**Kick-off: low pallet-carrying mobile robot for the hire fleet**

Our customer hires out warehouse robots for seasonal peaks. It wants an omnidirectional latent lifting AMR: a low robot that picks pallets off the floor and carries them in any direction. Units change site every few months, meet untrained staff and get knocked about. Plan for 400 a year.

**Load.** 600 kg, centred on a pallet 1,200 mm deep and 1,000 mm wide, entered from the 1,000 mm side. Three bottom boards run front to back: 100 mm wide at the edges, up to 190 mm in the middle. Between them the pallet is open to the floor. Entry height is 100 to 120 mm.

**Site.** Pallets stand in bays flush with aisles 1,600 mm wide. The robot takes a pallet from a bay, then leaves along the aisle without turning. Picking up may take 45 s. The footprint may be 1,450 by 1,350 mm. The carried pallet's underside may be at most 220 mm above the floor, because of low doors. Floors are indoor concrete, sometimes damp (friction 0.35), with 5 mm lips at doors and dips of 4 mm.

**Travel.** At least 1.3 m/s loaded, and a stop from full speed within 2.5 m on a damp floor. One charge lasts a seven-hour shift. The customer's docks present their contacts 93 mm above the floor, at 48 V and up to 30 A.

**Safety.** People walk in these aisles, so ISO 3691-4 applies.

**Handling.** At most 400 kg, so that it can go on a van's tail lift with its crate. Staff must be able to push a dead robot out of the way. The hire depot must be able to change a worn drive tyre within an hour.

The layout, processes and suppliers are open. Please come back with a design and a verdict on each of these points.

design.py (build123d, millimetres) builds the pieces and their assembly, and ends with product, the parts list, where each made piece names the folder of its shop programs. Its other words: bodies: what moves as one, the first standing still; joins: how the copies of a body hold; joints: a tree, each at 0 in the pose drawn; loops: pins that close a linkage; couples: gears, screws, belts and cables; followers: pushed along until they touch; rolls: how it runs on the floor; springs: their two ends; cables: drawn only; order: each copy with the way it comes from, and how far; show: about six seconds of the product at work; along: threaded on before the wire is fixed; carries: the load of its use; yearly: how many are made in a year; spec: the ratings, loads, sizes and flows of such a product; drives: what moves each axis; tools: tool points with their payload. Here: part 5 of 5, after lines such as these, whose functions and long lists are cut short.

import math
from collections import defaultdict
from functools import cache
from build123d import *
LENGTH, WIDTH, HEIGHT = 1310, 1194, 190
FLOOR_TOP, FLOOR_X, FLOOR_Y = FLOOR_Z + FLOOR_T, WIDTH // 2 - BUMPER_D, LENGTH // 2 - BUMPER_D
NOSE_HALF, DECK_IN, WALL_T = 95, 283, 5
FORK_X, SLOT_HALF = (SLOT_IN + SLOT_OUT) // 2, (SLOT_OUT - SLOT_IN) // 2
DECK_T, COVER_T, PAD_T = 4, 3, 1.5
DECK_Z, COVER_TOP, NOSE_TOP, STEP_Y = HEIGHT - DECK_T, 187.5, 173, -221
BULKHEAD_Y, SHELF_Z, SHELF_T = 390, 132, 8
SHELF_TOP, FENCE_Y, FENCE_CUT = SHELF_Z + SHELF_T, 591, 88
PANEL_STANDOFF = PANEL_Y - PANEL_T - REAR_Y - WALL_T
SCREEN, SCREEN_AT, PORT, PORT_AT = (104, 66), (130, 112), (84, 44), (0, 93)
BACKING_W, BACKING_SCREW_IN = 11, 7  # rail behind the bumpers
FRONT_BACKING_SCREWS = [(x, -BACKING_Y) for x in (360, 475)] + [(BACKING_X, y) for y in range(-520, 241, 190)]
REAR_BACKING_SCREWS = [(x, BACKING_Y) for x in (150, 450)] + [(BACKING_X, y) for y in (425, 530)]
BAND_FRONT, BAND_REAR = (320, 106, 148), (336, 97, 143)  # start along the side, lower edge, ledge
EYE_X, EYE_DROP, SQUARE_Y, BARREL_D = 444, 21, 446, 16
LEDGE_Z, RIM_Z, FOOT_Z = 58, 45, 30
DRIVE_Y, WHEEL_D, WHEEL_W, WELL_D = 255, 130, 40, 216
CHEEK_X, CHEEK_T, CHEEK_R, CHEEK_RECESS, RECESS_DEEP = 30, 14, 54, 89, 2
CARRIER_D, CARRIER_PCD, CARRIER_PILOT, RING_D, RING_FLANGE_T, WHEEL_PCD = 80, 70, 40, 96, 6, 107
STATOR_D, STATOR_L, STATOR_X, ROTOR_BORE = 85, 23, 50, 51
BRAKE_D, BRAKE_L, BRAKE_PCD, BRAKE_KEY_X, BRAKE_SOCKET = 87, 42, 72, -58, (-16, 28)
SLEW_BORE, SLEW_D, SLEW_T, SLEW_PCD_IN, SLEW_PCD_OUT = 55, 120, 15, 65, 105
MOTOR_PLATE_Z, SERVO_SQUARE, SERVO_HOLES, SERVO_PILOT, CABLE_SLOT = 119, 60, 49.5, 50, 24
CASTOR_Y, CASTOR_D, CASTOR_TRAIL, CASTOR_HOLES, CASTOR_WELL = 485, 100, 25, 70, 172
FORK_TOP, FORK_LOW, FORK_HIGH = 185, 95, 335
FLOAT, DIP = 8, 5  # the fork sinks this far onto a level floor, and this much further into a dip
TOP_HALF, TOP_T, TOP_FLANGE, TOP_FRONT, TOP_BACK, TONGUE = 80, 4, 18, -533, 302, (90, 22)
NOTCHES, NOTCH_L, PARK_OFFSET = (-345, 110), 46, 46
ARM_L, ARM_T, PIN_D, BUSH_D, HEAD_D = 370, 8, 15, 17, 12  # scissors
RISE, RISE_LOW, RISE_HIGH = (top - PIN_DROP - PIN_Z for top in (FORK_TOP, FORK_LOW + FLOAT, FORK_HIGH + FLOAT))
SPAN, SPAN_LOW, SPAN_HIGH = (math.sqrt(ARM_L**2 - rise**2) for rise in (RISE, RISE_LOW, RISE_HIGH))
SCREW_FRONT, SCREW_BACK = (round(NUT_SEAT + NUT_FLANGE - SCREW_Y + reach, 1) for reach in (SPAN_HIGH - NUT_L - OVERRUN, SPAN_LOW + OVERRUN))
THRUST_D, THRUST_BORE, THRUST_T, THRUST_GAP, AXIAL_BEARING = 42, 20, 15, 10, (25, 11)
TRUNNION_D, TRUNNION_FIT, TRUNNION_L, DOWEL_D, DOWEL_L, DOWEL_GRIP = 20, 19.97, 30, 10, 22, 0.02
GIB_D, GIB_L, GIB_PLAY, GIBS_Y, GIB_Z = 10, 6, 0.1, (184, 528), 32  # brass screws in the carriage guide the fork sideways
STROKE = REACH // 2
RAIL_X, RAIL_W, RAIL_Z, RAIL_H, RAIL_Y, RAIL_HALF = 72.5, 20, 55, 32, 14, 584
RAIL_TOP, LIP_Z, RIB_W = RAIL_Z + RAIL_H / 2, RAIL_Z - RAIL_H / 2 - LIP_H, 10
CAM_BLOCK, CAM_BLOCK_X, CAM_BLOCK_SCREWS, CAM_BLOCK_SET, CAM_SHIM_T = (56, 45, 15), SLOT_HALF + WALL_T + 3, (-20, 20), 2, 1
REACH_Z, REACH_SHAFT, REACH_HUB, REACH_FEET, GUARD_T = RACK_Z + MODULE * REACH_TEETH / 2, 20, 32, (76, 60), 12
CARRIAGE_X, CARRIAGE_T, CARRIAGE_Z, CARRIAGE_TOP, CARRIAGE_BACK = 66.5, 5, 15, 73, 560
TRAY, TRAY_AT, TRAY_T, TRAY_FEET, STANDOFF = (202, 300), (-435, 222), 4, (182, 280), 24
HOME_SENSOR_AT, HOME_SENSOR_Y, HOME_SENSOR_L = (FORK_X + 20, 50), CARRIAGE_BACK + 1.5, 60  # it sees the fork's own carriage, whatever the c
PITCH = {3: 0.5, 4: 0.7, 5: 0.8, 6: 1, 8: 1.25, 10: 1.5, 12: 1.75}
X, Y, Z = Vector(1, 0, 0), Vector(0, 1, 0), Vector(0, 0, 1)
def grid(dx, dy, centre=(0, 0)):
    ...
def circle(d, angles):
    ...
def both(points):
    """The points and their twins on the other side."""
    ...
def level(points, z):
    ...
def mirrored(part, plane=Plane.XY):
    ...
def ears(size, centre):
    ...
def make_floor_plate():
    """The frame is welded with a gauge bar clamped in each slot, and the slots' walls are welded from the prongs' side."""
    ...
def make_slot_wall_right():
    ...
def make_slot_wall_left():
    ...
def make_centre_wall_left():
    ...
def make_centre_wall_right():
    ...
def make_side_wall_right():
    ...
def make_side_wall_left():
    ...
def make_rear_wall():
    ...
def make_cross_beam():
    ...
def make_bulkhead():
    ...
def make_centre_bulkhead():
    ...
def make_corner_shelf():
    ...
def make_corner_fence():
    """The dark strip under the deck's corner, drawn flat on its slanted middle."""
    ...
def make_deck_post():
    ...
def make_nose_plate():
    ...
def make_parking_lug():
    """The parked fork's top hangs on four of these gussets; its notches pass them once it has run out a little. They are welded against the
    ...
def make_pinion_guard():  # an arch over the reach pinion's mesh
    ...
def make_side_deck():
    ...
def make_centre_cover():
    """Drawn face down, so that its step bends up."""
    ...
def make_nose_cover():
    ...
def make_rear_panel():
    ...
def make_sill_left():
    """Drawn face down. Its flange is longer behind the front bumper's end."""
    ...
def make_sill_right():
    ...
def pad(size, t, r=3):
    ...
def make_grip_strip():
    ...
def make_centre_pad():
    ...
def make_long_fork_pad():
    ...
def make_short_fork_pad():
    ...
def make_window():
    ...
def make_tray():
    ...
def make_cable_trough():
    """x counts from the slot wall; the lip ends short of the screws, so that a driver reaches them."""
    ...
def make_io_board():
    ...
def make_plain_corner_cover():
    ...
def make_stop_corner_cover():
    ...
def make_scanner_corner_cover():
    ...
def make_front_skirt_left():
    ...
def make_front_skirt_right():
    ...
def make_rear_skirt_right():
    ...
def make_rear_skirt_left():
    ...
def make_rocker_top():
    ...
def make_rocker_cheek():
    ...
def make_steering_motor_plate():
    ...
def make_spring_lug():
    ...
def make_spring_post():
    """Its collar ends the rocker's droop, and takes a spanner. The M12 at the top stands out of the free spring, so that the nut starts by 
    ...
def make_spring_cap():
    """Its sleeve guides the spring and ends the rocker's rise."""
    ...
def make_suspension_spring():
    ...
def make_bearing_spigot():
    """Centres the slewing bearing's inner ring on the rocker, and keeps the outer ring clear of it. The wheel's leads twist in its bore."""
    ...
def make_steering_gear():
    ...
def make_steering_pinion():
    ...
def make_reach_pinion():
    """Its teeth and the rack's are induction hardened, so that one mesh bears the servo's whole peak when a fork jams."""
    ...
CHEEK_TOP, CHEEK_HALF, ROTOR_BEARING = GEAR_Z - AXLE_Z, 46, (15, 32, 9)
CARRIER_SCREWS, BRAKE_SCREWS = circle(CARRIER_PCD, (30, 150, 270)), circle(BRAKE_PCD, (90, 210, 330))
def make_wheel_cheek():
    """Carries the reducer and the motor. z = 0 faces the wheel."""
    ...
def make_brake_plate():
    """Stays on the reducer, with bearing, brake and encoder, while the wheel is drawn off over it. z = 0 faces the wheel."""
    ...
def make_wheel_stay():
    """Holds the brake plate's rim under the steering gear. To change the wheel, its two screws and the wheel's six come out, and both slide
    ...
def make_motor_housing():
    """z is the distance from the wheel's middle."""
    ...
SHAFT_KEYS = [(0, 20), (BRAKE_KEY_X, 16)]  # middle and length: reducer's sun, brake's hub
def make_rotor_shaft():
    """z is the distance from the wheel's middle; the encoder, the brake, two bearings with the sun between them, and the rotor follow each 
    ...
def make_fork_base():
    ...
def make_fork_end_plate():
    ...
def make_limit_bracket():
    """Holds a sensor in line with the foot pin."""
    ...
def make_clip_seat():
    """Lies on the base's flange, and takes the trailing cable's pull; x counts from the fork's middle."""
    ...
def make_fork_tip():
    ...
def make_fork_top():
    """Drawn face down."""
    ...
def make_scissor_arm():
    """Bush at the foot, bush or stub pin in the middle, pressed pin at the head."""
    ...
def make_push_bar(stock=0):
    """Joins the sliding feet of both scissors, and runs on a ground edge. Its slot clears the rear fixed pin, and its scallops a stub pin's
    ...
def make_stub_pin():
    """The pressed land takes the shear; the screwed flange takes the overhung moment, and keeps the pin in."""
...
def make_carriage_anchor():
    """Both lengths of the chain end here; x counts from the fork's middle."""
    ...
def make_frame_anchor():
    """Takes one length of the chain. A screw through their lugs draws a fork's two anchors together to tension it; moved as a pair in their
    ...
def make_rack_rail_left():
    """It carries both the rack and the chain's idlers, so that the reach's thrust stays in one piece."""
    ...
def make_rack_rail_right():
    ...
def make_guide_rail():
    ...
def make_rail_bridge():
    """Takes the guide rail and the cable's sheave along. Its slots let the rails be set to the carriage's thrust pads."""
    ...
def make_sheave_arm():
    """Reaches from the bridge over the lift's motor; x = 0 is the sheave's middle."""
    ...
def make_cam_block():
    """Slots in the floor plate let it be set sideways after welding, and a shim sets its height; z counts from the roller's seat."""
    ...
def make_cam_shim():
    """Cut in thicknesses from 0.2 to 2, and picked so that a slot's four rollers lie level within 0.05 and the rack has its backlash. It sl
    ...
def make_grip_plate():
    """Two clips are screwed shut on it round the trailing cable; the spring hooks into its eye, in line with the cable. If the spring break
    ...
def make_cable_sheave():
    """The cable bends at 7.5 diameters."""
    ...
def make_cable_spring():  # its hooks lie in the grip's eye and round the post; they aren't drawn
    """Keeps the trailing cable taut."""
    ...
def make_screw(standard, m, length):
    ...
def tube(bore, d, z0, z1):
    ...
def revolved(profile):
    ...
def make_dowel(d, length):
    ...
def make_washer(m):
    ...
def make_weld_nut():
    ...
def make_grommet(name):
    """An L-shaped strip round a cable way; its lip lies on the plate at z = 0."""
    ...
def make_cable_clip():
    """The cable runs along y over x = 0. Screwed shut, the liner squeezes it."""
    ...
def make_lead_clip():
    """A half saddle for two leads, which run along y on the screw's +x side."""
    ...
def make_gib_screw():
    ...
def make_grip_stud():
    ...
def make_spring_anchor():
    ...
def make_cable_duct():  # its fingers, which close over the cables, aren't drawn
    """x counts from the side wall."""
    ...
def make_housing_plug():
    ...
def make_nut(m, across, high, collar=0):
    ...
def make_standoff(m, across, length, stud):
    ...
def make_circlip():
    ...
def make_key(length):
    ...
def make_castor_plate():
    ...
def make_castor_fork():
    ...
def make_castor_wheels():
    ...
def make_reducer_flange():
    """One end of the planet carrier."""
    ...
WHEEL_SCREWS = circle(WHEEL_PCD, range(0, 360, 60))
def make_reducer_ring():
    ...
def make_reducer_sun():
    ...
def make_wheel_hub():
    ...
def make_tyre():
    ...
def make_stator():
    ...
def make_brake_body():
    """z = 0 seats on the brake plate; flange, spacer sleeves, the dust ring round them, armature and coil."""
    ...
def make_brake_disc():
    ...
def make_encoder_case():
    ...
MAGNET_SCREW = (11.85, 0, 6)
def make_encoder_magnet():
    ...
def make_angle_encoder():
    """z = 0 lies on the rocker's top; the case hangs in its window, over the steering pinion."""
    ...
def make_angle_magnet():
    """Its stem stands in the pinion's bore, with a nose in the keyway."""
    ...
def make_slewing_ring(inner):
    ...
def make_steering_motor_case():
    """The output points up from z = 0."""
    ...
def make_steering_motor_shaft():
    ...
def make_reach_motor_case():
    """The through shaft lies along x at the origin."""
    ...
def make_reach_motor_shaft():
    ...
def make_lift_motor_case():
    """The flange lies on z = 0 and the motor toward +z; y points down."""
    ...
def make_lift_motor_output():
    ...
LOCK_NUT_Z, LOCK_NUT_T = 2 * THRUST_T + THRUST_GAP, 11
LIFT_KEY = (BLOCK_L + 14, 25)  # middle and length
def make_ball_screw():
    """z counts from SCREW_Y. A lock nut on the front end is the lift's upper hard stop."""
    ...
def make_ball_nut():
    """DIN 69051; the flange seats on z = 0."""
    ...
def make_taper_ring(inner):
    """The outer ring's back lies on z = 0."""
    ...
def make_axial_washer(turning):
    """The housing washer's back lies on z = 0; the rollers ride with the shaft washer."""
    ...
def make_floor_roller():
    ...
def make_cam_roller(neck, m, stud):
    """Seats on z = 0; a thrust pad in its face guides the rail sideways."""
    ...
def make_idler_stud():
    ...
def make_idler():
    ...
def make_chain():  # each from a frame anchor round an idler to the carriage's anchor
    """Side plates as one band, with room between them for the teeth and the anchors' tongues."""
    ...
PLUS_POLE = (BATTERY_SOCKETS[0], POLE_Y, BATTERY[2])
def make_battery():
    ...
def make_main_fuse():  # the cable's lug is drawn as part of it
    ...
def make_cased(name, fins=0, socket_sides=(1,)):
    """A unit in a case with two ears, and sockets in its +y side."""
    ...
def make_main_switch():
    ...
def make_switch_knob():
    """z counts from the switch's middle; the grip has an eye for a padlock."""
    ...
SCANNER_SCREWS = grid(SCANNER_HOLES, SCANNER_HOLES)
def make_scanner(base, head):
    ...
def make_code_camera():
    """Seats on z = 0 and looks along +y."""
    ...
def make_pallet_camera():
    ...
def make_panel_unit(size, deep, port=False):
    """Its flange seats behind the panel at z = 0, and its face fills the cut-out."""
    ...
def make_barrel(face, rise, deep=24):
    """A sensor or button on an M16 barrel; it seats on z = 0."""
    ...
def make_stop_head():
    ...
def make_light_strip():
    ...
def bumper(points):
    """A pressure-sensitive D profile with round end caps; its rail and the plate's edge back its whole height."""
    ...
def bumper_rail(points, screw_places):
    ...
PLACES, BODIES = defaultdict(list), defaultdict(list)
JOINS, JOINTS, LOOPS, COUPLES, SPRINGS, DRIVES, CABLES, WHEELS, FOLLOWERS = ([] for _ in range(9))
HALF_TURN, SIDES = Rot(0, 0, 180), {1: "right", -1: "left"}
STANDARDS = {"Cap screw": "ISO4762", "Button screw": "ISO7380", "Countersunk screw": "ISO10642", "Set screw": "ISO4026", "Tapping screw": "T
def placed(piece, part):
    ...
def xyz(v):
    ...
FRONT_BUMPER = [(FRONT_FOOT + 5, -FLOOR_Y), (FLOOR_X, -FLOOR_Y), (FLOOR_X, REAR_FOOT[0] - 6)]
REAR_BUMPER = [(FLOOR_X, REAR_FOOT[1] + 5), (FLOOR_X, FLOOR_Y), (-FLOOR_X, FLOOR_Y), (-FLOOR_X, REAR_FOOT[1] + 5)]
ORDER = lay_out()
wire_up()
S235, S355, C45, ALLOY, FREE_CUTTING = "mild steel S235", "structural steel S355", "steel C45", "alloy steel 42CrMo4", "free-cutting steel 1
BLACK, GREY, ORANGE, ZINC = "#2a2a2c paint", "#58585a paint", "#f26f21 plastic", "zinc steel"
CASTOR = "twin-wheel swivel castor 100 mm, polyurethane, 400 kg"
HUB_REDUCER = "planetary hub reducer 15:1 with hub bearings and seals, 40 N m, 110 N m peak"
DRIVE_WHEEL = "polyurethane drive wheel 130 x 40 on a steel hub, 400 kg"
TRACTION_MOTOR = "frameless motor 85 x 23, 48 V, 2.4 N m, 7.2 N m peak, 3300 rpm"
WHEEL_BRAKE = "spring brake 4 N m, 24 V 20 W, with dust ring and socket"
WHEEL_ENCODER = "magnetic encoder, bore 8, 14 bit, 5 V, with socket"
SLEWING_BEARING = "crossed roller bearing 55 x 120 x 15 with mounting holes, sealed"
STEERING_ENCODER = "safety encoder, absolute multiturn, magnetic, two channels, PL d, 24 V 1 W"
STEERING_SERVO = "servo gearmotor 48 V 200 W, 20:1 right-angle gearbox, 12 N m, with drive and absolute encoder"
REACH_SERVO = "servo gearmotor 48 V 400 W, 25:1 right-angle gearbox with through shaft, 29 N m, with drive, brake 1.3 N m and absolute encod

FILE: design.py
LIFT_SERVO = "servo gearmotor 48 V 400 W, 45:1 planetary gearbox, 51 N m, with drive, brake 1.3 N m and absolute encoder"
BALL_SCREW = "ball screw and nut 25 x 10 with wipers, thread 215 long, 29 kN, 72 kN static"
ROLLER_THRUST = "cylindrical roller thrust bearing 81105, 25 x 42 x 11, 33.5 kN, 76 kN static"
THRUST_BEARING = "taper roller bearing 32004, 20 x 42 x 15"
IDLER = "idler sprocket 05B, 10 teeth, on a bearing stud M8"
STOP_BUTTON = "emergency stop button 16 mm, two break contacts"
MAIN_SWITCH = "battery isolator switch 100 A 60 V, with extension shaft and lockable knob"
SAFETY_EDGE = "pressure-sensitive safety edge 16 mm on its aluminium rail, bent to shape, 24 V, {} long"


def made(material, finish, **more):
    return {"material": material, "finish": finish, **more}


def bought(name, material, grams, finish="steel", **more):
    return {"bought": name, "material": material, "grams": grams, "finish": finish, **more}


def tapped(m, depth, points, inward=-Z, pitch=None):
    return [{"male": False, "d": m, "pitch": pitch or PITCH[m], "from": xyz(p), "to": xyz(Vector(p) + inward * depth)} for p in points]


def stud(m, z0, z1, pitch=None):
    return [{"male": True, "d": m, "pitch": pitch or PITCH[m], "from": [0, 0, z1], "to": [0, 0, z0]}]


BARREL_THREAD = stud(BARREL_D, -10, 0, 1)
PIECES = {
    "Floor plate": made(S235, BLACK),
    "Slot wall right": made(S235, BLACK),
    "Slot wall left": made(S235, BLACK),
    "Centre wall right": made(S235, BLACK),
    "Centre wall left": made(S235, BLACK),
    "Side wall right": made(S235, BLACK),
    "Side wall left": made(S235, BLACK),
    "Rear wall": made(S235, BLACK),
    "Cross beam": made(S235, BLACK),
    "Bulkhead": made(S235, BLACK),
    "Centre bulkhead": made(S235, BLACK),
    "Corner shelf": made(S235, BLACK),
    "Corner fence": made(S235, BLACK),
    "Deck post": made(S235, BLACK),
    "Nose plate": made(S235, BLACK),
    "Parking lug": made(S235, BLACK),
    "Pinion guard": made(S235, BLACK),
    "Side deck": made(S235, GREY),
    "Centre cover": made(S235, GREY),
    "Nose cover": made(S235, GREY),
    "Rear panel": made(S235, BLACK),
    "Tray": made(S235, BLACK),
    "Cable trough": made(S235, BLACK),
    "Sill right": made(S235, "#f26f21 paint"),
    "Sill left": made(S235, "#f26f21 paint"),
    "Grip strip": made("rubber NBR", "#333335 rubber"),
    "Centre pad": made("rubber NBR", "#333335 rubber"),
    "Long fork pad": made("rubber NBR", "#333335 rubber"),
    "Short fork pad": made("rubber NBR", "#333335 rubber"),
    "Window": made("acrylic", "#18181a plastic"),
    "IO board": made("FR4", "green"),
    "Plain corner cover": made("ABS", ORANGE),
    "Stop corner cover": made("ABS", ORANGE),
    "Scanner corner cover": made("ABS", ORANGE),
    "Front skirt left": made("ABS", ORANGE),
    "Front skirt right": made("ABS", ORANGE),
    "Rear skirt left": made("ABS", ORANGE),
    "Rear skirt right": made("ABS", ORANGE),
    "Rocker top": made(S355, BLACK),
    "Rocker cheek": made(S355, BLACK),
    "Steering motor plate": made(S235, BLACK),
    "Spring lug": made(S235, BLACK),
    "Spring post": made(FREE_CUTTING, ZINC),
    "Spring cap": made(FREE_CUTTING, ZINC),
    "Bearing spigot": made(FREE_CUTTING, ZINC),
    "Pin spacer": made(FREE_CUTTING, ZINC),
    "Suspension spring": made("spring steel", "blackened steel"),
    "Cable spring": made("spring steel", "blackened steel"),
    "Steering gear": made(C45, "blackened steel"),
    "Steering pinion": made(C45, "blackened steel"),
    "Reach pinion": made(C45, "blackened steel"),
    "Rotor shaft": made(C45, "blackened steel"),
    "Rack rail right": made(C45, "blackened steel"),
    "Rack rail left": made(C45, "blackened steel"),
    "Guide rail": made(C45, "blackened steel"),
    "Thrust collar": made(ALLOY, "blackened steel"),
    "Roller axle": made(C45, "blackened steel"),
    "Nut block": made(C45, "blackened steel"),
    "Bearing block": made(C45, "blackened steel"),
    "Scissor track": made(C45, "blackened steel"),
    "Pivot lug": made(C45, "blackened steel"),
    "Stub pin": made(ALLOY, "blackened steel"),
    "Inner pin": made(ALLOY, "blackened steel"),
    "Outer pin": made(ALLOY, "blackened steel"),
    "Foot pin": made(ALLOY, "blackened steel"),
    "Fixed pin": made(ALLOY, "blackened steel"),
    "Trunnion": made(ALLOY, "blackened steel"),
    "Wheel cheek": made("aluminium 6061-T6", "aluminium"),
    "Brake plate": made("aluminium 6061-T6", "aluminium"),
    "Wheel stay": made("aluminium 6061-T6", "aluminium"),
    "Motor housing": made("aluminium 6061-T6", "aluminium"),
    "Fork base": made(S235, BLACK),
    "Fork end plate": made(S235, BLACK),
    "Limit bracket": made(S235, BLACK),
    "Clip seat": made(S235, BLACK),
    "Carriage side": made(S235, BLACK),
    "Carriage end": made(S235, BLACK),
    "Carriage anchor": made(S235, BLACK),
    "Rail keeper": made(S235, ZINC),
    "Fork top": made(S355, GREY),
    "Fork tip": made(S235, "#38383a paint"),
    "Scissor arm": made(ALLOY, "blackened steel"),
    "Push bar": made(ALLOY, "blackened steel"),
    "Frame anchor": made(S235, ZINC),
    "Rail bridge": made(S235, ZINC),
    "Sheave arm": made(S235, ZINC),
    "Cam block": made(S235, ZINC),
    "Cam shim": made(S235, ZINC),
    "Grip plate": made(S235, ZINC),
    "Track roller": made("phosphor bronze", "bronze"),
    "Wear strip": made("phosphor bronze", "bronze"),
    "Guide block": made("phosphor bronze", "bronze"),
    "Cable sheave": made("acetal (POM)", "white plastic"),
    "Castor plate": bought(CASTOR, "steel", 560, "zinc steel", threads=tapped(8, 8, level(grid(CASTOR_HOLES, CASTOR_HOLES), SHELF_Z))),
    "Castor fork": bought(CASTOR, "steel", 1050, "zinc steel"),
    "Castor wheels": bought(CASTOR, "polyurethane on aluminium", 750, "#b8402a plastic"),
    "Hub reducer flange": bought(HUB_REDUCER, "steel", 640, threads=tapped(6, 12, level(CARRIER_SCREWS, CHEEK_X))),
    "Hub reducer ring": bought(HUB_REDUCER, "steel", 1280, threads=tapped(5, RING_FLANGE_T, level(WHEEL_SCREWS, WHEEL_W / 2), Z)),
    "Hub reducer sun": bought(HUB_REDUCER, "steel", 160),
    "Drive wheel hub": bought(DRIVE_WHEEL, "steel", 990),
    "Drive tyre": bought(DRIVE_WHEEL, "polyurethane", 125, "#b8402a plastic"),
    "Traction stator": bought(TRACTION_MOTOR, "electrical steel and copper", 460, "copper"),
    "Traction rotor": bought(TRACTION_MOTOR, "steel and magnets", 191),
    "Rotor bearing inner ring": {"bought": "BEARING 6002"},
    "Rotor bearing outer ring": {"bought": "BEARING 6002"},
    "Wheel brake": bought(WHEEL_BRAKE, "steel", 1100, "zinc steel", threads=tapped(3, 8, both([(23, 0, BRAKE_L)]))),
    "Wheel brake disc": bought(WHEEL_BRAKE, "steel and friction lining", 90),
    "Wheel encoder": bought(WHEEL_ENCODER, "plastic", 18, "black plastic"),
    "Wheel encoder magnet": bought(WHEEL_ENCODER, "steel and ferrite", 22, threads=tapped(4, 7.8, [MAGNET_SCREW], -X)),
    "Housing plug": bought("rubber blanking plug for a 20 mm hole in 3 mm", "rubber EPDM", 2.5, "black rubber"),
    "Steering encoder": bought(STEERING_ENCODER, "aluminium", 45, "yellow paint"),
    "Steering encoder magnet": bought(STEERING_ENCODER, "steel and ferrite", 16),
    "Drive plug": bought("keyed plug and socket, 60 V, three 45 A poles and eight 3 A contacts, with strain reliefs", "plastic and copper", 60, "black plastic"),
    "Slewing bearing inner ring": bought(SLEWING_BEARING, "bearing steel 100Cr6", 369, threads=tapped(5, SLEW_T, level(circle(SLEW_PCD_IN, range(0, 360, 45)), SLEW_T))),
    "Slewing bearing outer ring": bought(SLEWING_BEARING, "bearing steel 100Cr6", 631),
    "Steering servo": bought(STEERING_SERVO, "steel and aluminium", 2400, "black paint", threads=tapped(5, 12, level(grid(SERVO_HOLES, SERVO_HOLES), 0))),
    "Steering servo shaft": bought(STEERING_SERVO, "steel", 130),
    "Reach servo": bought(REACH_SERVO, "steel and aluminium", 5200, "black paint", threads=tapped(6, 14, level(grid(*REACH_FEET), FLOOR_TOP - REACH_Z), Z)),
    "Reach servo shaft": bought(REACH_SERVO, "steel", 630),
    "Lift servo": bought(LIFT_SERVO, "steel and aluminium", 3100, "black paint"),
    "Lift servo output": bought(LIFT_SERVO, "steel", 160),
    "Ball screw": bought(BALL_SCREW, "steel", 1010, threads=stud(THRUST_BORE, LOCK_NUT_Z - 1, LOCK_NUT_Z + LOCK_NUT_T + 2, 1) + stud(THRUST_BORE, SCREW_FRONT - LOCK_NUT_T - 2, SCREW_FRONT, 1)),
    "Ball nut": bought(BALL_SCREW, "steel", 572),
    "Axial bearing shaft washer": bought(ROLLER_THRUST, "bearing steel 100Cr6", 33),
    "Axial bearing housing washer": bought(ROLLER_THRUST, "bearing steel 100Cr6", 20),
    "Thrust bearing inner ring": bought(THRUST_BEARING, "bearing steel 100Cr6", 66),
    "Thrust bearing outer ring": bought(THRUST_BEARING, "bearing steel 100Cr6", 32),
    "Screw lock nut": bought("bearing lock nut M20x1 with locking insert", "steel", 40, "blackened steel", threads=tapped(THRUST_BORE, LOCK_NUT_T, [(0, 0, 0)], Z, 1)),
    "Floor roller": bought("polyurethane load roller 60 x 25 with two sealed ball bearings, bore 15, 250 kg", "polyurethane on steel", 260, "#b8402a plastic"),
    "Frame cam roller": bought("stud cam roller 22 x 7, M8, long neck, with thrust pad", "steel", 39, threads=stud(8, -CAM_BLOCK[2], 0)),
    "Carriage cam roller": bought("stud cam roller 22 x 7, M6, with thrust pad", "steel", 24, threads=stud(6, -CARRIAGE_T, 0)),
    "Idler stud": bought(IDLER, "steel", 11, threads=stud(8, RIB_W - RAIL_W, 0)),
    "Idler sprocket": bought(IDLER, "steel", 13),
    "Chain": bought("roller chain 05B-1, pitch 8, 4.4 kN, two lengths with a connecting link and spring clip at each end", "steel", 340, "blackened steel"),
    "Shoulder screw": bought("shoulder screw 8 x 16, M6, ISO 7379, 12.9", "steel", 13.5, "blackened steel", threads=stud(6, -11, 0)),
    "Bush": bought("wrapped composite bush 15 x 17 x 8", "steel strip with sintered bronze and PTFE lining", 3, "bronze"),
    "Circlip": bought("shaft circlip DIN 471 15 x 1, groove 14.3 x 1.1", "spring steel", 0.72, "blackened steel"),
    "Sun key": bought("parallel key DIN6885 A 5 x 5 x 20, steel C45", "steel C45", 3.7),
    "Brake key": bought("parallel key DIN6885 A 5 x 5 x 16, steel C45", "steel C45", 2.9),
    "Lift key": bought("parallel key DIN6885 A 5 x 5 x 25, steel C45", "steel C45", 4.7),
    "Cheek dowel": {"bought": "ISO2338 6x20"},
    "Nut block dowel": bought("hardened dowel pin 10 m6 x 22, steel, ISO 8734", "hardened steel", 13.5),
    "Lifting eye nut": bought("square weld nut M10, DIN 928", "steel", 13, threads=tapped(10, 8, [(0, 0, 0)], Z)),
    "Sensor nut": {"bought": "ISO4035 M8x1"},
    "Washer M4": {"bought": "ISO7089 M4"},
    "Washer M6": {"bought": "ISO7089 M6"},
    "Cable clip": bought("steel P-clip with rubber liner for 9 mm cable, 10 wide, M4", "steel and rubber", 4, "black rubber"),
    "Lead clip": bought("steel half saddle for two 3 mm leads, 8 wide, M3", "steel", 0.6, "zinc steel"),
    "Gib screw": bought("brass set screw M10x1 x 6, flat point, with locking patch", "brass", 3.3, "brass", threads=stud(GIB_D, -GIB_L, 0, 1)),
    "Grip stud": bought("shoulder screw 5 x 5, M4, low head", "steel", 2.5, "blackened steel", threads=stud(4, -WALL_T, 0)),
    "Spring anchor": bought("grooved anchor post for an extension spring, M5, 10 long", "steel", 3.5, "zinc steel", threads=stud(5, -WALL_T, 0)),
    "Cable duct": bought("self-adhesive wiring duct 10 x 20, cut to 220", "PVC", 11, "grey plastic"),
    "Harness grommet": bought("self-adhesive edge protection strip for 5 mm sheet, cut to 230", "rubber EPDM", 2.7, "black rubber"),
    "Trailing cable grommet": bought("self-adhesive edge protection strip for 5 mm sheet, cut to 160", "rubber EPDM", 1.9, "black rubber"),
    "Beam grommet": bought("self-adhesive edge protection strip for 5 mm sheet, cut to 410", "rubber EPDM", 4.9, "black rubber"),
    "Port grommet": bought("self-adhesive edge protection strip for 5 mm sheet, cut to 205", "rubber EPDM", 2.5, "black rubber"),
    "Board grommet": bought("self-adhesive edge protection strip for 5 mm sheet, cut to 175", "rubber EPDM", 2.1, "black rubber"),
    "Camera grommet": bought("self-adhesive edge protection strip for 5 mm sheet, cut to 120", "rubber EPDM", 1.4, "black rubber"),
    "Corner grommet": bought("self-adhesive edge protection strip for 5 mm sheet, cut to 42", "rubber EPDM", 0.5, "black rubber"),
    "Spring nut": {"bought": "ISO7040 M12"},
    "Draw nut": {"bought": "ISO7040 M5"},
    "Panel nut": bought("thin panel nut M16x1, hexagon 19, 2.5 thick, brass", "brass", 2.6, "nickel", threads=tapped(BARREL_D, 2.5, [(0, 0, 0)], Z, 1)),
    "Short standoff": bought("male-female hexagon standoff M5 x 24 + 8, 8 across flats, steel", "steel", 10, "zinc steel", threads=stud(5, -8, 0) + tapped(5, 12, [(0, 0, STANDOFF)])),
    "Long standoff": bought("male-female hexagon standoff M5 x 35 + 5, 8 across flats, steel", "steel", 14, "zinc steel", threads=stud(5, -5, 0) + tapped(5, 12, [(0, 0, PANEL_STANDOFF)])),
    "Board standoff": bought("brass board spacer M3 x 10 with stud", "brass", 2.1, "brass", threads=stud(3, -6, 0) + tapped(3, 8, [(0, 0, 10)])),
    "Battery": bought("lithium iron phosphate battery 48 V 28 Ah with BMS, protection, thermistors and two handles", "cells in a steel case", 15000, "#24507c paint", threads=tapped(8, 9, [PLUS_POLE])),
    "Traction drive": bought("servo drive 48 V 25 A, 60 A peak, CANopen, 24 V logic, with safe torque off, speed and brake outputs", "aluminium", 480, "black paint"),
    "Main contactor": bought("DC contactor 100 A, coil 24 V 3 W, with mirror contact", "plastic and copper", 190, "black plastic"),
    "Charge contactor": bought("DC contactor 50 A 60 V, coil 24 V 2 W", "plastic and copper", 130, "black plastic"),
    "Precharge unit": bought("precharge relay with resistor 22 ohm 25 W, 60 V, coil 24 V", "plastic and aluminium", 45, "black plastic"),
    "Converter": bought("isolated DC-DC converter 48 V to 24 V 12 A", "aluminium", 300, "aluminium"),
    "Main fuse": bought("battery terminal fuse 80 A 58 V, for an M8 pole, with insulating bush", "ceramic and copper", 25, "red plastic"),
    "Main switch": bought(MAIN_SWITCH, "plastic and copper", 190, "black plastic"),
    "Main switch knob": bought(MAIN_SWITCH, "plastic", 30, "#d8141c plastic"),
    "Brake chopper": bought("brake chopper for a 48 V bus, on at 58 V, 30 A", "aluminium", 180, "black paint"),
    "Braking resistor": bought("aluminium-clad braking resistor 2.2 ohm 100 W, 3 kJ a pulse, with thermal switch", "aluminium", 240, "aluminium"),
    "Navigation computer": bought("fanless computer 24 V 35 W with Ethernet switch, CAN, Wi-Fi and inertial sensor", "aluminium", 1400, "dark grey paint"),
    "Safety controller": bought("safety controller 24 V 5 W, two channels, PL d, with speed and angle monitoring and delayed outputs", "plastic", 340, "yellow plastic"),
    "Speaker": bought("cased speaker 4 ohm 5 W", "plastic", 70, "black plastic"),
    "Safety scanner": bought("obstacle laser scanner 270 degrees, switched fields to 4 m with two outputs, 24 V 4 W, Ethernet", "aluminium and plastic", 220, "black plastic", threads=tapped(4, 10, level(SCANNER_SCREWS, 0), Z)),
    "Navigation scanner": bought("low laser scanner 270 degrees, with navigation data, switched fields to 4 m and two outputs, 24 V 3 W, Ethernet", "aluminium and plastic", 140, "black plastic", threads=tapped(4, 10, level(SCANNER_SCREWS, 0), Z)),
    "Pallet camera": bought("depth camera 24 V 4 W, Ethernet", "aluminium", 230, "black paint", threads=tapped(4, 13, both([(45, 0, 0)]), Z)),
    "Load code camera": bought("code reading camera with ring light 24 V 4 W, Ethernet", "aluminium", 160, "black paint", threads=tapped(4, 13, both([(12, 0, 0)]), Z)),
    "Floor code camera": bought("code reading camera with ring light 24 V 4 W, Ethernet", "aluminium", 160, "black paint", threads=tapped(4, 13, both([(12, 0, 0)]), Z)),
    "Fork tip sensor": bought("photoelectric sensor M8x1, 24 V 0.3 W", "stainless steel", 9, "black plastic", threads=stud(8, -30, 0, 1)),
    "Home sensor": bought("inductive proximity sensor M8x1 x 60, 24 V 0.2 W", "stainless steel", 17, "nickel", threads=stud(8, -HOME_SENSOR_L, 0, 1)),
    "Limit sensor": bought("inductive proximity sensor M8x1, break contact, 24 V 0.2 W", "stainless steel", 9, "nickel", threads=stud(8, -30, 0, 1)),
    "Round distance sensor": bought("optical distance sensor M16, 24 V 0.5 W", "plastic", 12, "#38383a plastic", threads=BARREL_THREAD),
    "Square distance sensor": bought("optical area sensor M16, 24 V 0.5 W", "plastic", 14, "#48484a plastic", threads=BARREL_THREAD),
    "Push button": bought("lit push button 16 mm, 24 V", "stainless steel", 14, "stainless steel", threads=BARREL_THREAD),
    "Brake release button": bought("push button 16 mm, momentary, one make and one break contact, 24 V 3 A", "stainless steel", 14, "stainless steel", threads=BARREL_THREAD),
    "Rescue socket": bought("keyed panel socket M16, two poles, 24 V 5 A, with cap", "brass and plastic", 14, "black plastic", threads=BARREL_THREAD),
    "Stop button": bought(STOP_BUTTON, "plastic", 12, "black plastic", threads=BARREL_THREAD),
    "Stop button head": bought(STOP_BUTTON, "plastic", 6, "#d8141c plastic"),
    "Touch screen": bought("touch screen 4.3 inch, 24 V 3 W", "plastic and glass", 220, "black plastic", threads=tapped(4, 8, level(ears(SCREEN, (0, 0)), 0))),
    "Charging port": bought("charging contact block 60 V 30 A, with two pilot contacts", "plastic and copper", 160, "black plastic", threads=tapped(4, 8, level(ears(PORT, (0, 0)), 0))),
    "Light strip": bought("RGB light strip 24 V 4 W in a sealed housing", "plastic", 70, "#58585a plastic"),
    "Antenna": bought("adhesive Wi-Fi antenna 2.4 and 5 GHz", "FR4", 6, "black plastic"),
    "Front bumper right": bought(SAFETY_EDGE.format("right-handed, 1,100"), "rubber EPDM", 220, "black rubber"),
    "Front bumper left": bought(SAFETY_EDGE.format("left-handed, 1,100"), "rubber EPDM", 220, "black rubber"),
    "Rear bumper": bought(SAFETY_EDGE.format("1,550"), "rubber EPDM", 310, "black rubber"),
    "Front bumper rail right": bought(SAFETY_EDGE.format("right-handed, 1,100"), "aluminium", 315, "black paint", threads=tapped(4, BACKING_W, level(FRONT_BACKING_SCREWS, FLOOR_TOP), Z)),
    "Front bumper rail left": bought(SAFETY_EDGE.format("left-handed, 1,100"), "aluminium", 315, "black paint", threads=tapped(4, BACKING_W, [(-x, y, FLOOR_TOP) for x, y in FRONT_BACKING_SCREWS], Z)),
    "Rear bumper rail": bought(SAFETY_EDGE.format("1,550"), "aluminium", 445, "black paint", threads=tapped(4, BACKING_W, level(both(REAR_BACKING_SCREWS), FLOOR_TOP), Z)),
    "Distribution block": bought("fused distribution block for 48 V 80 A, 24 V 12 A, CAN and torque-off pairs, keyed plugs", "plastic and copper", 320, "grey plastic"),
}
for piece, entry in PIECES.items():
    if "bought" not in entry:
        entry["folder"] = piece.lower().replace(" ", "_")

for piece in PLACES.keys() - PIECES.keys():
    kind, size = piece.rsplit(" ", 1)
    PIECES[piece] = {"bought": f"{STANDARDS[kind]} {size}", "finish": "blackened steel"}

if __name__ == "__main__":
    assembly = Compound(children=[
        *placed("Floor plate", make_floor_plate()),  # Floor plate
        *placed("Slot wall right", make_slot_wall_right()),  # Slot wall right
        *placed("Slot wall left", make_slot_wall_left()),  # Slot wall left
        *placed("Centre wall right", make_centre_wall_right()),  # Centre wall right
        *placed("Centre wall left", make_centre_wall_left()),  # Centre wall left
        *placed("Side wall right", make_side_wall_right()),  # Side wall right
        *placed("Side wall left", make_side_wall_left()),  # Side wall left
        *placed("Rear wall", make_rear_wall()),  # Rear wall
        *placed("Cross beam", make_cross_beam()),  # Cross beam
        *placed("Bulkhead", make_bulkhead()),  # Bulkhead
        *placed("Centre bulkhead", make_centre_bulkhead()),  # Centre bulkhead
        *placed("Corner shelf", make_corner_shelf()),  # Corner shelf
        *placed("Corner fence", make_corner_fence()),  # Corner fence
        *placed("Deck post", make_deck_post()),  # Deck post
        *placed("Nose plate", make_nose_plate()),  # Nose plate
        *placed("Parking lug", make_parking_lug()),  # Parking lug
        *placed("Pinion guard", make_pinion_guard()),  # Pinion guard
        *placed("Side deck", make_side_deck()),  # Side deck
        *placed("Centre cover", make_centre_cover()),  # Centre cover
        *placed("Nose cover", make_nose_cover()),  # Nose cover
        *placed("Rear panel", make_rear_panel()),  # Rear panel
        *placed("Tray", make_tray()),  # Tray
        *placed("Cable trough", make_cable_trough()),  # Cable trough
        *placed("Sill right", make_sill_right()),  # Sill right
        *placed("Sill left", make_sill_left()),  # Sill left
        *placed("Grip strip", make_grip_strip()),  # Grip strip
        *placed("Centre pad", make_centre_pad()),  # Centre pad
        *placed("Long fork pad", make_long_fork_pad()),  # Long fork pad
        *placed("Short fork pad", make_short_fork_pad()),  # Short fork pad
        *placed("Window", make_window()),  # Window
        *placed("IO board", make_io_board()),  # IO board
        *placed("Plain corner cover", make_plain_corner_cover()),  # Plain corner cover
        *placed("Stop corner cover", make_stop_corner_cover()),  # Stop corner cover
        *placed("Scanner corner cover", make_scanner_corner_cover()),  # Scanner corner cover
        *placed("Front skirt left", make_front_skirt_left()),  # Front skirt left
        *placed("Front skirt right", make_front_skirt_right()),  # Front skirt right
        *placed("Rear skirt left", make_rear_skirt_left()),  # Rear skirt left
        *placed("Rear skirt right", make_rear_skirt_right()),  # Rear skirt right
        *placed("Rocker top", make_rocker_top()),  # Rocker top
        *placed("Rocker cheek", make_rocker_cheek()),  # Rocker cheek
        *placed("Steering motor plate", make_steering_motor_plate()),  # Steering motor plate
        *placed("Spring lug", make_spring_lug()),  # Spring lug
        *placed("Spring post", make_spring_post()),  # Spring post
        *placed("Spring cap", make_spring_cap()),  # Spring cap
        *placed("Bearing spigot", make_bearing_spigot()),  # Bearing spigot
        *placed("Pin spacer", make_pin_spacer()),  # Pin spacer
        *placed("Suspension spring", make_suspension_spring()),  # Suspension spring
        *placed("Cable spring", make_cable_spring()),  # Cable spring
        *placed("Steering gear", make_steering_gear()),  # Steering gear
        *placed("Steering pinion", make_steering_pinion()),  # Steering pinion
        *placed("Reach pinion", make_reach_pinion()),  # Reach pinion
        *placed("Rotor shaft", make_rotor_shaft()),  # Rotor shaft
        *placed("Rack rail right", make_rack_rail_right()),  # Rack rail right
        *placed("Rack rail left", make_rack_rail_left()),  # Rack rail left
        *placed("Guide rail", make_guide_rail()),  # Guide rail
        *placed("Thrust collar", make_thrust_collar()),  # Thrust collar
        *placed("Roller axle", make_roller_axle()),  # Roller axle
        *placed("Nut block", make_nut_block()),  # Nut block
        *placed("Bearing block", make_bearing_block()),  # Bearing block
        *placed("Scissor track", make_scissor_track()),  # Scissor track
        *placed("Pivot lug", make_pivot_lug()),  # Pivot lug
        *placed("Stub pin", make_stub_pin()),  # Stub pin
        *placed("Inner pin", make_inner_pin()),  # Inner pin
        *placed("Outer pin", make_outer_pin()),  # Outer pin
        *placed("Foot pin", make_foot_pin()),  # Foot pin
        *placed("Fixed pin", make_fixed_pin()),  # Fixed pin
        *placed("Trunnion", make_trunnion()),  # Trunnion
        *placed("Wheel cheek", make_wheel_cheek()),  # Wheel cheek
        *placed("Brake plate", make_brake_plate()),  # Brake plate
        *placed("Wheel stay", make_wheel_stay()),  # Wheel stay
        *placed("Motor housing", make_motor_housing()),  # Motor housing
        *placed("Fork base", make_fork_base()),  # Fork base
        *placed("Fork end plate", make_fork_end_plate()),  # Fork end plate
        *placed("Limit bracket", make_limit_bracket()),  # Limit bracket
        *placed("Clip seat", make_clip_seat()),  # Clip seat
        *placed("Carriage side", make_carriage_side()),  # Carriage side
        *placed("Carriage end", make_carriage_end()),  # Carriage end
        *placed("Carriage anchor", make_carriage_anchor()),  # Carriage anchor
        *placed("Rail keeper", make_rail_keeper()),  # Rail keeper
        *placed("Fork top", make_fork_top()),  # Fork top
        *placed("Fork tip", make_fork_tip()),  # Fork tip
        *placed("Scissor arm", make_scissor_arm()),  # Scissor arm
        *placed("Push bar", make_push_bar()),  # Push bar
        *placed("Frame anchor", make_frame_anchor()),  # Frame anchor
        *placed("Rail bridge", make_rail_bridge()),  # Rail bridge
        *placed("Sheave arm", make_sheave_arm()),  # Sheave arm
        *placed("Cam block", make_cam_block()),  # Cam block
        *placed("Cam shim", make_cam_shim()),  # Cam shim
        *placed("Grip plate", make_grip_plate()),  # Grip plate
        *placed("Track roller", make_track_roller()),  # Track roller
        *placed("Wear strip", make_wear_strip()),  # Wear strip
        *placed("Guide block", make_guide_block()),  # Guide block
        *placed("Cable sheave", make_cable_sheave()),  # Cable sheave
        *placed("Castor plate", make_castor_plate()),  # Castor plate
        *placed("Castor fork", make_castor_fork()),  # Castor fork
        *placed("Castor wheels", make_castor_wheels()),  # Castor wheels
        *placed("Hub reducer flange", make_reducer_flange()),  # Hub reducer flange
        *placed("Hub reducer ring", make_reducer_ring()),  # Hub reducer ring
        *placed("Hub reducer sun", make_reducer_sun()),  # Hub reducer sun
        *placed("Drive wheel hub", make_wheel_hub()),  # Drive wheel hub
        *placed("Drive tyre", make_tyre()),  # Drive tyre
        *placed("Traction stator", make_stator()),  # Traction stator
        *placed("Traction rotor", tube(ROTOR_BORE, 62, STATOR_X - 2, STATOR_X + STATOR_L + 2)),  # Traction rotor
        *placed("Rotor bearing inner ring", tube(ROTOR_BEARING[0], 20.4, 0, ROTOR_BEARING[2])),  # Rotor bearing inner ring
        *placed("Rotor bearing outer ring", tube(20.8, ROTOR_BEARING[1], 0, ROTOR_BEARING[2])),  # Rotor bearing outer ring
        *placed("Wheel brake", make_brake_body()),  # Wheel brake
        *placed("Wheel brake disc", make_brake_disc()),  # Wheel brake disc
        *placed("Wheel encoder", make_encoder_case()),  # Wheel encoder
        *placed("Wheel encoder magnet", make_encoder_magnet()),  # Wheel encoder magnet
        *placed("Housing plug", make_housing_plug()),  # Housing plug
        *placed("Steering encoder", make_angle_encoder()),  # Steering encoder
        *placed("Steering encoder magnet", make_angle_magnet()),  # Steering encoder magnet
        *placed("Drive plug", make_cased("Drive plug", 0, (1, -1))),  # Drive plug
        *placed("Slewing bearing inner ring", make_slewing_ring(True)),  # Slewing bearing inner ring
        *placed("Slewing bearing outer ring", make_slewing_ring(False)),  # Slewing bearing outer ring
        *placed("Steering servo", make_steering_motor_case()),  # Steering servo
        *placed("Steering servo shaft", make_steering_motor_shaft()),  # Steering servo shaft
        *placed("Reach servo", make_reach_motor_case()),  # Reach servo
        *placed("Reach servo shaft", make_reach_motor_shaft()),  # Reach servo shaft
        *placed("Lift servo", make_lift_motor_case()),  # Lift servo
        *placed("Lift servo output", make_lift_motor_output()),  # Lift servo output
        *placed("Ball screw", make_ball_screw()),  # Ball screw
        *placed("Ball nut", make_ball_nut()),  # Ball nut
        *placed("Axial bearing shaft washer", make_axial_washer(True)),  # Axial bearing shaft washer
        *placed("Axial bearing housing washer", make_axial_washer(False)),  # Axial bearing housing washer
        *placed("Thrust bearing inner ring", make_taper_ring(True)),  # Thrust bearing inner ring
        *placed("Thrust bearing outer ring", make_taper_ring(False)),  # Thrust bearing outer ring
        *placed("Screw lock nut", make_nut(THRUST_BORE, 30, LOCK_NUT_T)),  # Screw lock nut
        *placed("Floor roller", make_floor_roller()),  # Floor roller
        *placed("Frame cam roller", make_cam_roller(CAM_BLOCK_X - RAIL_X - RAIL_W, 8, CAM_BLOCK[2])),  # Frame cam roller
        *placed("Carriage cam roller", make_cam_roller(RAIL_X - CARRIAGE_X - CARRIAGE_T, 6, CARRIAGE_T)),  # Carriage cam roller
        *placed("Idler stud", make_idler_stud()),  # Idler stud
        *placed("Idler sprocket", make_idler()),  # Idler sprocket
        *placed("Chain", make_chain()),  # Chain
        *placed("Shoulder screw", revolved([(0, -11), (3, -11), (3, 0), (4, 0), (4, 16), (6.5, 16), (6.5, 21.5), (0, 21.5)])),  # Shoulder screw
        *placed("Bush", tube(PIN_D + 0.02, BUSH_D, 0, ARM_T)),  # Bush
        *placed("Circlip", make_circlip()),  # Circlip
        *placed("Sun key", make_key(SHAFT_KEYS[0][1])),  # Sun key
        *placed("Brake key", make_key(SHAFT_KEYS[1][1])),  # Brake key
        *placed("Lift key", make_key(LIFT_KEY[1])),  # Lift key
        *placed("Cheek dowel", make_dowel(6, 20)),  # Cheek dowel
        *placed("Nut block dowel", make_dowel(DOWEL_D, DOWEL_L)),  # Nut block dowel
        *placed("Lifting eye nut", make_weld_nut()),  # Lifting eye nut
        *placed("Sensor nut", make_nut(8, 13, 4)),  # Sensor nut
        *placed("Washer M4", make_washer(4)),  # Washer M4
        *placed("Washer M6", make_washer(6)),  # Washer M6
        *placed("Cable clip", make_cable_clip()),  # Cable clip
        *placed("Lead clip", make_lead_clip()),  # Lead clip
        *placed("Gib screw", make_gib_screw()),  # Gib screw
        *placed("Grip stud", make_grip_stud()),  # Grip stud
        *placed("Spring anchor", make_spring_anchor()),  # Spring anchor
        *placed("Cable duct", make_cable_duct()),  # Cable duct
        *placed("Harness grommet", make_grommet("Harness")),  # Harness grommet
        *placed("Trailing cable grommet", make_grommet("Trailing cable")),  # Trailing cable grommet
        *placed("Beam grommet", make_grommet("Beam")),  # Beam grommet
        *placed("Port grommet", make_grommet("Port")),  # Port grommet
        *placed("Board grommet", make_grommet("Board")),  # Board grommet
        *placed("Camera grommet", make_grommet("Camera")),  # Camera grommet
        *placed("Corner grommet", make_grommet("Corner")),  # Corner grommet
        *placed("Spring nut", make_nut(12, 18, 10.8, 3.6)),  # Spring nut
        *placed("Draw nut", make_nut(5, 8, 4.7, 1.5)),  # Draw nut
        *placed("Panel nut", make_nut(BARREL_D, 19, 2.5)),  # Panel nut
        *placed("Short standoff", make_standoff(5, 8, STANDOFF, 8)),  # Short standoff
        *placed("Long standoff", make_standoff(5, 8, PANEL_STANDOFF, 5)),  # Long standoff
        *placed("Board standoff", make_standoff(3, 5.5, 10, 6)),  # Board standoff
        *placed("Battery", make_battery()),  # Battery
        *placed("Traction drive", make_cased("Traction drive", 7)),  # Traction drive
        *placed("Main contactor", make_cased("Main contactor")),  # Main contactor
        *placed("Charge contactor", make_cased("Charge contactor")),  # Charge contactor
        *placed("Precharge unit", make_cased("Precharge unit")),  # Precharge unit
        *placed("Converter", make_cased("Converter", 5)),  # Converter
        *placed("Main fuse", make_main_fuse()),  # Main fuse
        *placed("Main switch", make_main_switch()),  # Main switch
        *placed("Main switch knob", make_switch_knob()),  # Main switch knob
        *placed("Brake chopper", make_cased("Brake chopper", 0, (1, -1))),  # Brake chopper
        *placed("Braking resistor", make_cased("Braking resistor")),  # Braking resistor
        *placed("Navigation computer", make_cased("Navigation computer", 11)),  # Navigation computer
        *placed("Safety controller", make_cased("Safety controller", 0, (1, -1))),  # Safety controller
        *placed("Speaker", make_cased("Speaker")),  # Speaker
        *placed("Safety scanner", make_scanner(SHELF_Z - BAND_FRONT[1], BAND_FRONT[1] - LEDGE_Z - 2)),  # Safety scanner
        *placed("Navigation scanner", make_scanner(14, DECK_Z - SHELF_TOP - 16)),  # Navigation scanner
        *placed("Pallet camera", make_pallet_camera()),  # Pallet camera
        *placed("Load code camera", make_code_camera()),  # Load code camera
        *placed("Floor code camera", make_code_camera()),  # Floor code camera
        *placed("Fork tip sensor", tube(0, 8, -30, 0)),  # Fork tip sensor
        *placed("Home sensor", tube(0, 8, -HOME_SENSOR_L, 0)),  # Home sensor
        *placed("Limit sensor", tube(0, 8, -30, 0)),  # Limit sensor
        *placed("Round distance sensor", make_barrel(20, 1)),  # Round distance sensor
        *placed("Square distance sensor", make_barrel((30, 28), 1)),  # Square distance sensor
        *placed("Push button", make_barrel(18, 2)),  # Push button
        *placed("Brake release button", make_barrel(18, 2)),  # Brake release button
        *placed("Rescue socket", make_barrel(20, 3)),  # Rescue socket
        *placed("Stop button", make_barrel(20, 4)),  # Stop button
        *placed("Stop button head", make_stop_head()),  # Stop button head
        *placed("Touch screen", make_panel_unit(SCREEN, 24)),  # Touch screen
        *placed("Charging port", make_panel_unit(PORT, 26, True)),  # Charging port
        *placed("Light strip", make_light_strip()),  # Light strip
        *placed("Antenna", pad((100, 18), 2)),  # Antenna
        *placed("Front bumper right", bumper(FRONT_BUMPER)),  # Front bumper right
        *placed("Front bumper left", mirrored(bumper(FRONT_BUMPER), Plane.YZ)),  # Front bumper left
        *placed("Rear bumper", bumper(REAR_BUMPER)),  # Rear bumper
        *placed("Front bumper rail right", bumper_rail(FRONT_BUMPER, FRONT_BACKING_SCREWS)),  # Front bumper rail right
        *placed("Front bumper rail left", mirrored(bumper_rail(FRONT_BUMPER, FRONT_BACKING_SCREWS), Plane.YZ)),  # Front bumper rail left
        *placed("Rear bumper rail", bumper_rail(REAR_BUMPER, both(REAR_BACKING_SCREWS))),  # Rear bumper rail
        *placed("Distribution block", make_cased("Distribution block", 0, (1, -1))),  # Distribution block
        *placed("Button screw M3x5", make_screw("ISO7380", 3, 5)),  # Button screw M3x5
        *placed("Button screw M4x6", make_screw("ISO7380", 4, 6)),  # Button screw M4x6
        *placed("Button screw M4x8", make_screw("ISO7380", 4, 8)),  # Button screw M4x8
        *placed("Button screw M5x10", make_screw("ISO7380", 5, 10)),  # Button screw M5x10
        *placed("Button screw M5x16", make_screw("ISO7380", 5, 16)),  # Button screw M5x16
        *placed("Button screw M6x10", make_screw("ISO7380", 6, 10)),  # Button screw M6x10
        *placed("Button screw M6x16", make_screw("ISO7380", 6, 16)),  # Button screw M6x16
        *placed("Button screw M8x16", make_screw("ISO7380", 8, 16)),  # Button screw M8x16
        *placed("Cap screw M3x8", make_screw("ISO4762", 3, 8)),  # Cap screw M3x8
        *placed("Cap screw M4x16", make_screw("ISO4762", 4, 16)),  # Cap screw M4x16
        *placed("Cap screw M4x50", make_screw("ISO4762", 4, 50)),  # Cap screw M4x50
        *placed("Cap screw M5x16", make_screw("ISO4762", 5, 16)),  # Cap screw M5x16
        *placed("Cap screw M5x20", make_screw("ISO4762", 5, 20)),  # Cap screw M5x20
        *placed("Cap screw M5x45", make_screw("ISO4762", 5, 45)),  # Cap screw M5x45
        *placed("Cap screw M5x80", make_screw("ISO4762", 5, 80)),  # Cap screw M5x80
        *placed("Cap screw M6x10", make_screw("ISO4762", 6, 10)),  # Cap screw M6x10
        *placed("Cap screw M6x16", make_screw("ISO4762", 6, 16)),  # Cap screw M6x16
        *placed("Cap screw M6x20", make_screw("ISO4762", 6, 20)),  # Cap screw M6x20
        *placed("Cap screw M8x12", make_screw("ISO4762", 8, 12)),  # Cap screw M8x12
        *placed("Countersunk screw M3x8", make_screw("ISO10642", 3, 8)),  # Countersunk screw M3x8
        *placed("Countersunk screw M4x8", make_screw("ISO10642", 4, 8)),  # Countersunk screw M4x8
        *placed("Countersunk screw M5x10", make_screw("ISO10642", 5, 10)),  # Countersunk screw M5x10
        *placed("Countersunk screw M5x12", make_screw("ISO10642", 5, 12)),  # Countersunk screw M5x12
        *placed("Countersunk screw M5x14", make_screw("ISO10642", 5, 14)),  # Countersunk screw M5x14
        *placed("Countersunk screw M5x16", make_screw("ISO10642", 5, 16)),  # Countersunk screw M5x16
        *placed("Countersunk screw M5x20", make_screw("ISO10642", 5, 20)),  # Countersunk screw M5x20
        *placed("Countersunk screw M6x16", make_screw("ISO10642", 6, 16)),  # Countersunk screw M6x16
        *placed("Countersunk screw M6x20", make_screw("ISO10642", 6, 20)),  # Countersunk screw M6x20
        *placed("Set screw M4x6", make_screw("ISO4026", 4, 6)),  # Set screw M4x6
        *placed("Set screw M5x8", make_screw("ISO4026", 5, 8)),  # Set screw M5x8
        *placed("Tapping screw 3.9x19", make_screw("TAPPING", 3.9, 19)),  # Tapping screw 3.9x19
    ])

SPAN_CLEAR = math.sqrt(ARM_L**2 - (RISE + FLOAT + 3)**2)  # the rollers stand on the floor, and the tops are 3 over their lugs
LIFT = {end: {f"{side} lift": round(SPAN - span, 2) for side in SIDES.values()} for end, span in (("low", SPAN_LOW), ("high", SPAN_HIGH), ("parked", SPAN), ("clear", SPAN_CLEAR))}
STEER = {angle: {f"{side} steering": angle for side in SIDES.values()} for angle in (0, 90)}

product = {
    "name": "Omnidirectional latent pallet-lifting mobile robot (AMR), 600 kg",
    "yearly": 400,
    "pieces": dict(sorted(PIECES.items())),
    "bodies": dict(BODIES),
    "joins": JOINS,
    "joints": JOINTS,
    "loops": LOOPS,
    "couples": COUPLES,
    "followers": FOLLOWERS,
    "springs": SPRINGS,
    "drives": DRIVES,
    "cables": CABLES,
    "order": ORDER,
    "rolls": {"along": [0, 1, 0], "wheels": WHEELS},
    "tools": [{"on": f"Fork top-{n + 1}", "at": [s * FORK_X, (TOP_FRONT + TOP_BACK) / 2, FORK_TOP], "payload_kg": 300} for n, s in enumerate(SIDES)],
    "carries": [{"on": ["Grip strip-1", "Grip strip-2"], "newtons": 5900}],
    "show": [{"move": {"roll": -300}, "seconds": 0.8}, {"move": LIFT["clear"], "seconds": 0.2}, {"move": {"reach": PARK_OFFSET / 2}, "seconds": 0.3}, {"move": LIFT["low"], "seconds": 0.6},
             {"move": {"reach": STROKE}, "seconds": 1.4}, {"move": LIFT["high"], "seconds": 1.2}, {"move": {"reach": 0}, "seconds": 1.4}, {"move": LIFT["parked"], "seconds": 0.8},
             {"move": STEER[90], "seconds": 0.6}, {"move": STEER[0], "seconds": 0.6}],
    "spec": {"size": [LENGTH, WIDTH, HEIGHT + PAD_T], "grams": 330000, "volts": 48, "watts": 160, "run_hours": 7,
             "loads": [{"on": f"Fork top-{n}", "newtons": 2943, "way": xyz(-Z)} for n in (1, 2)]},
}
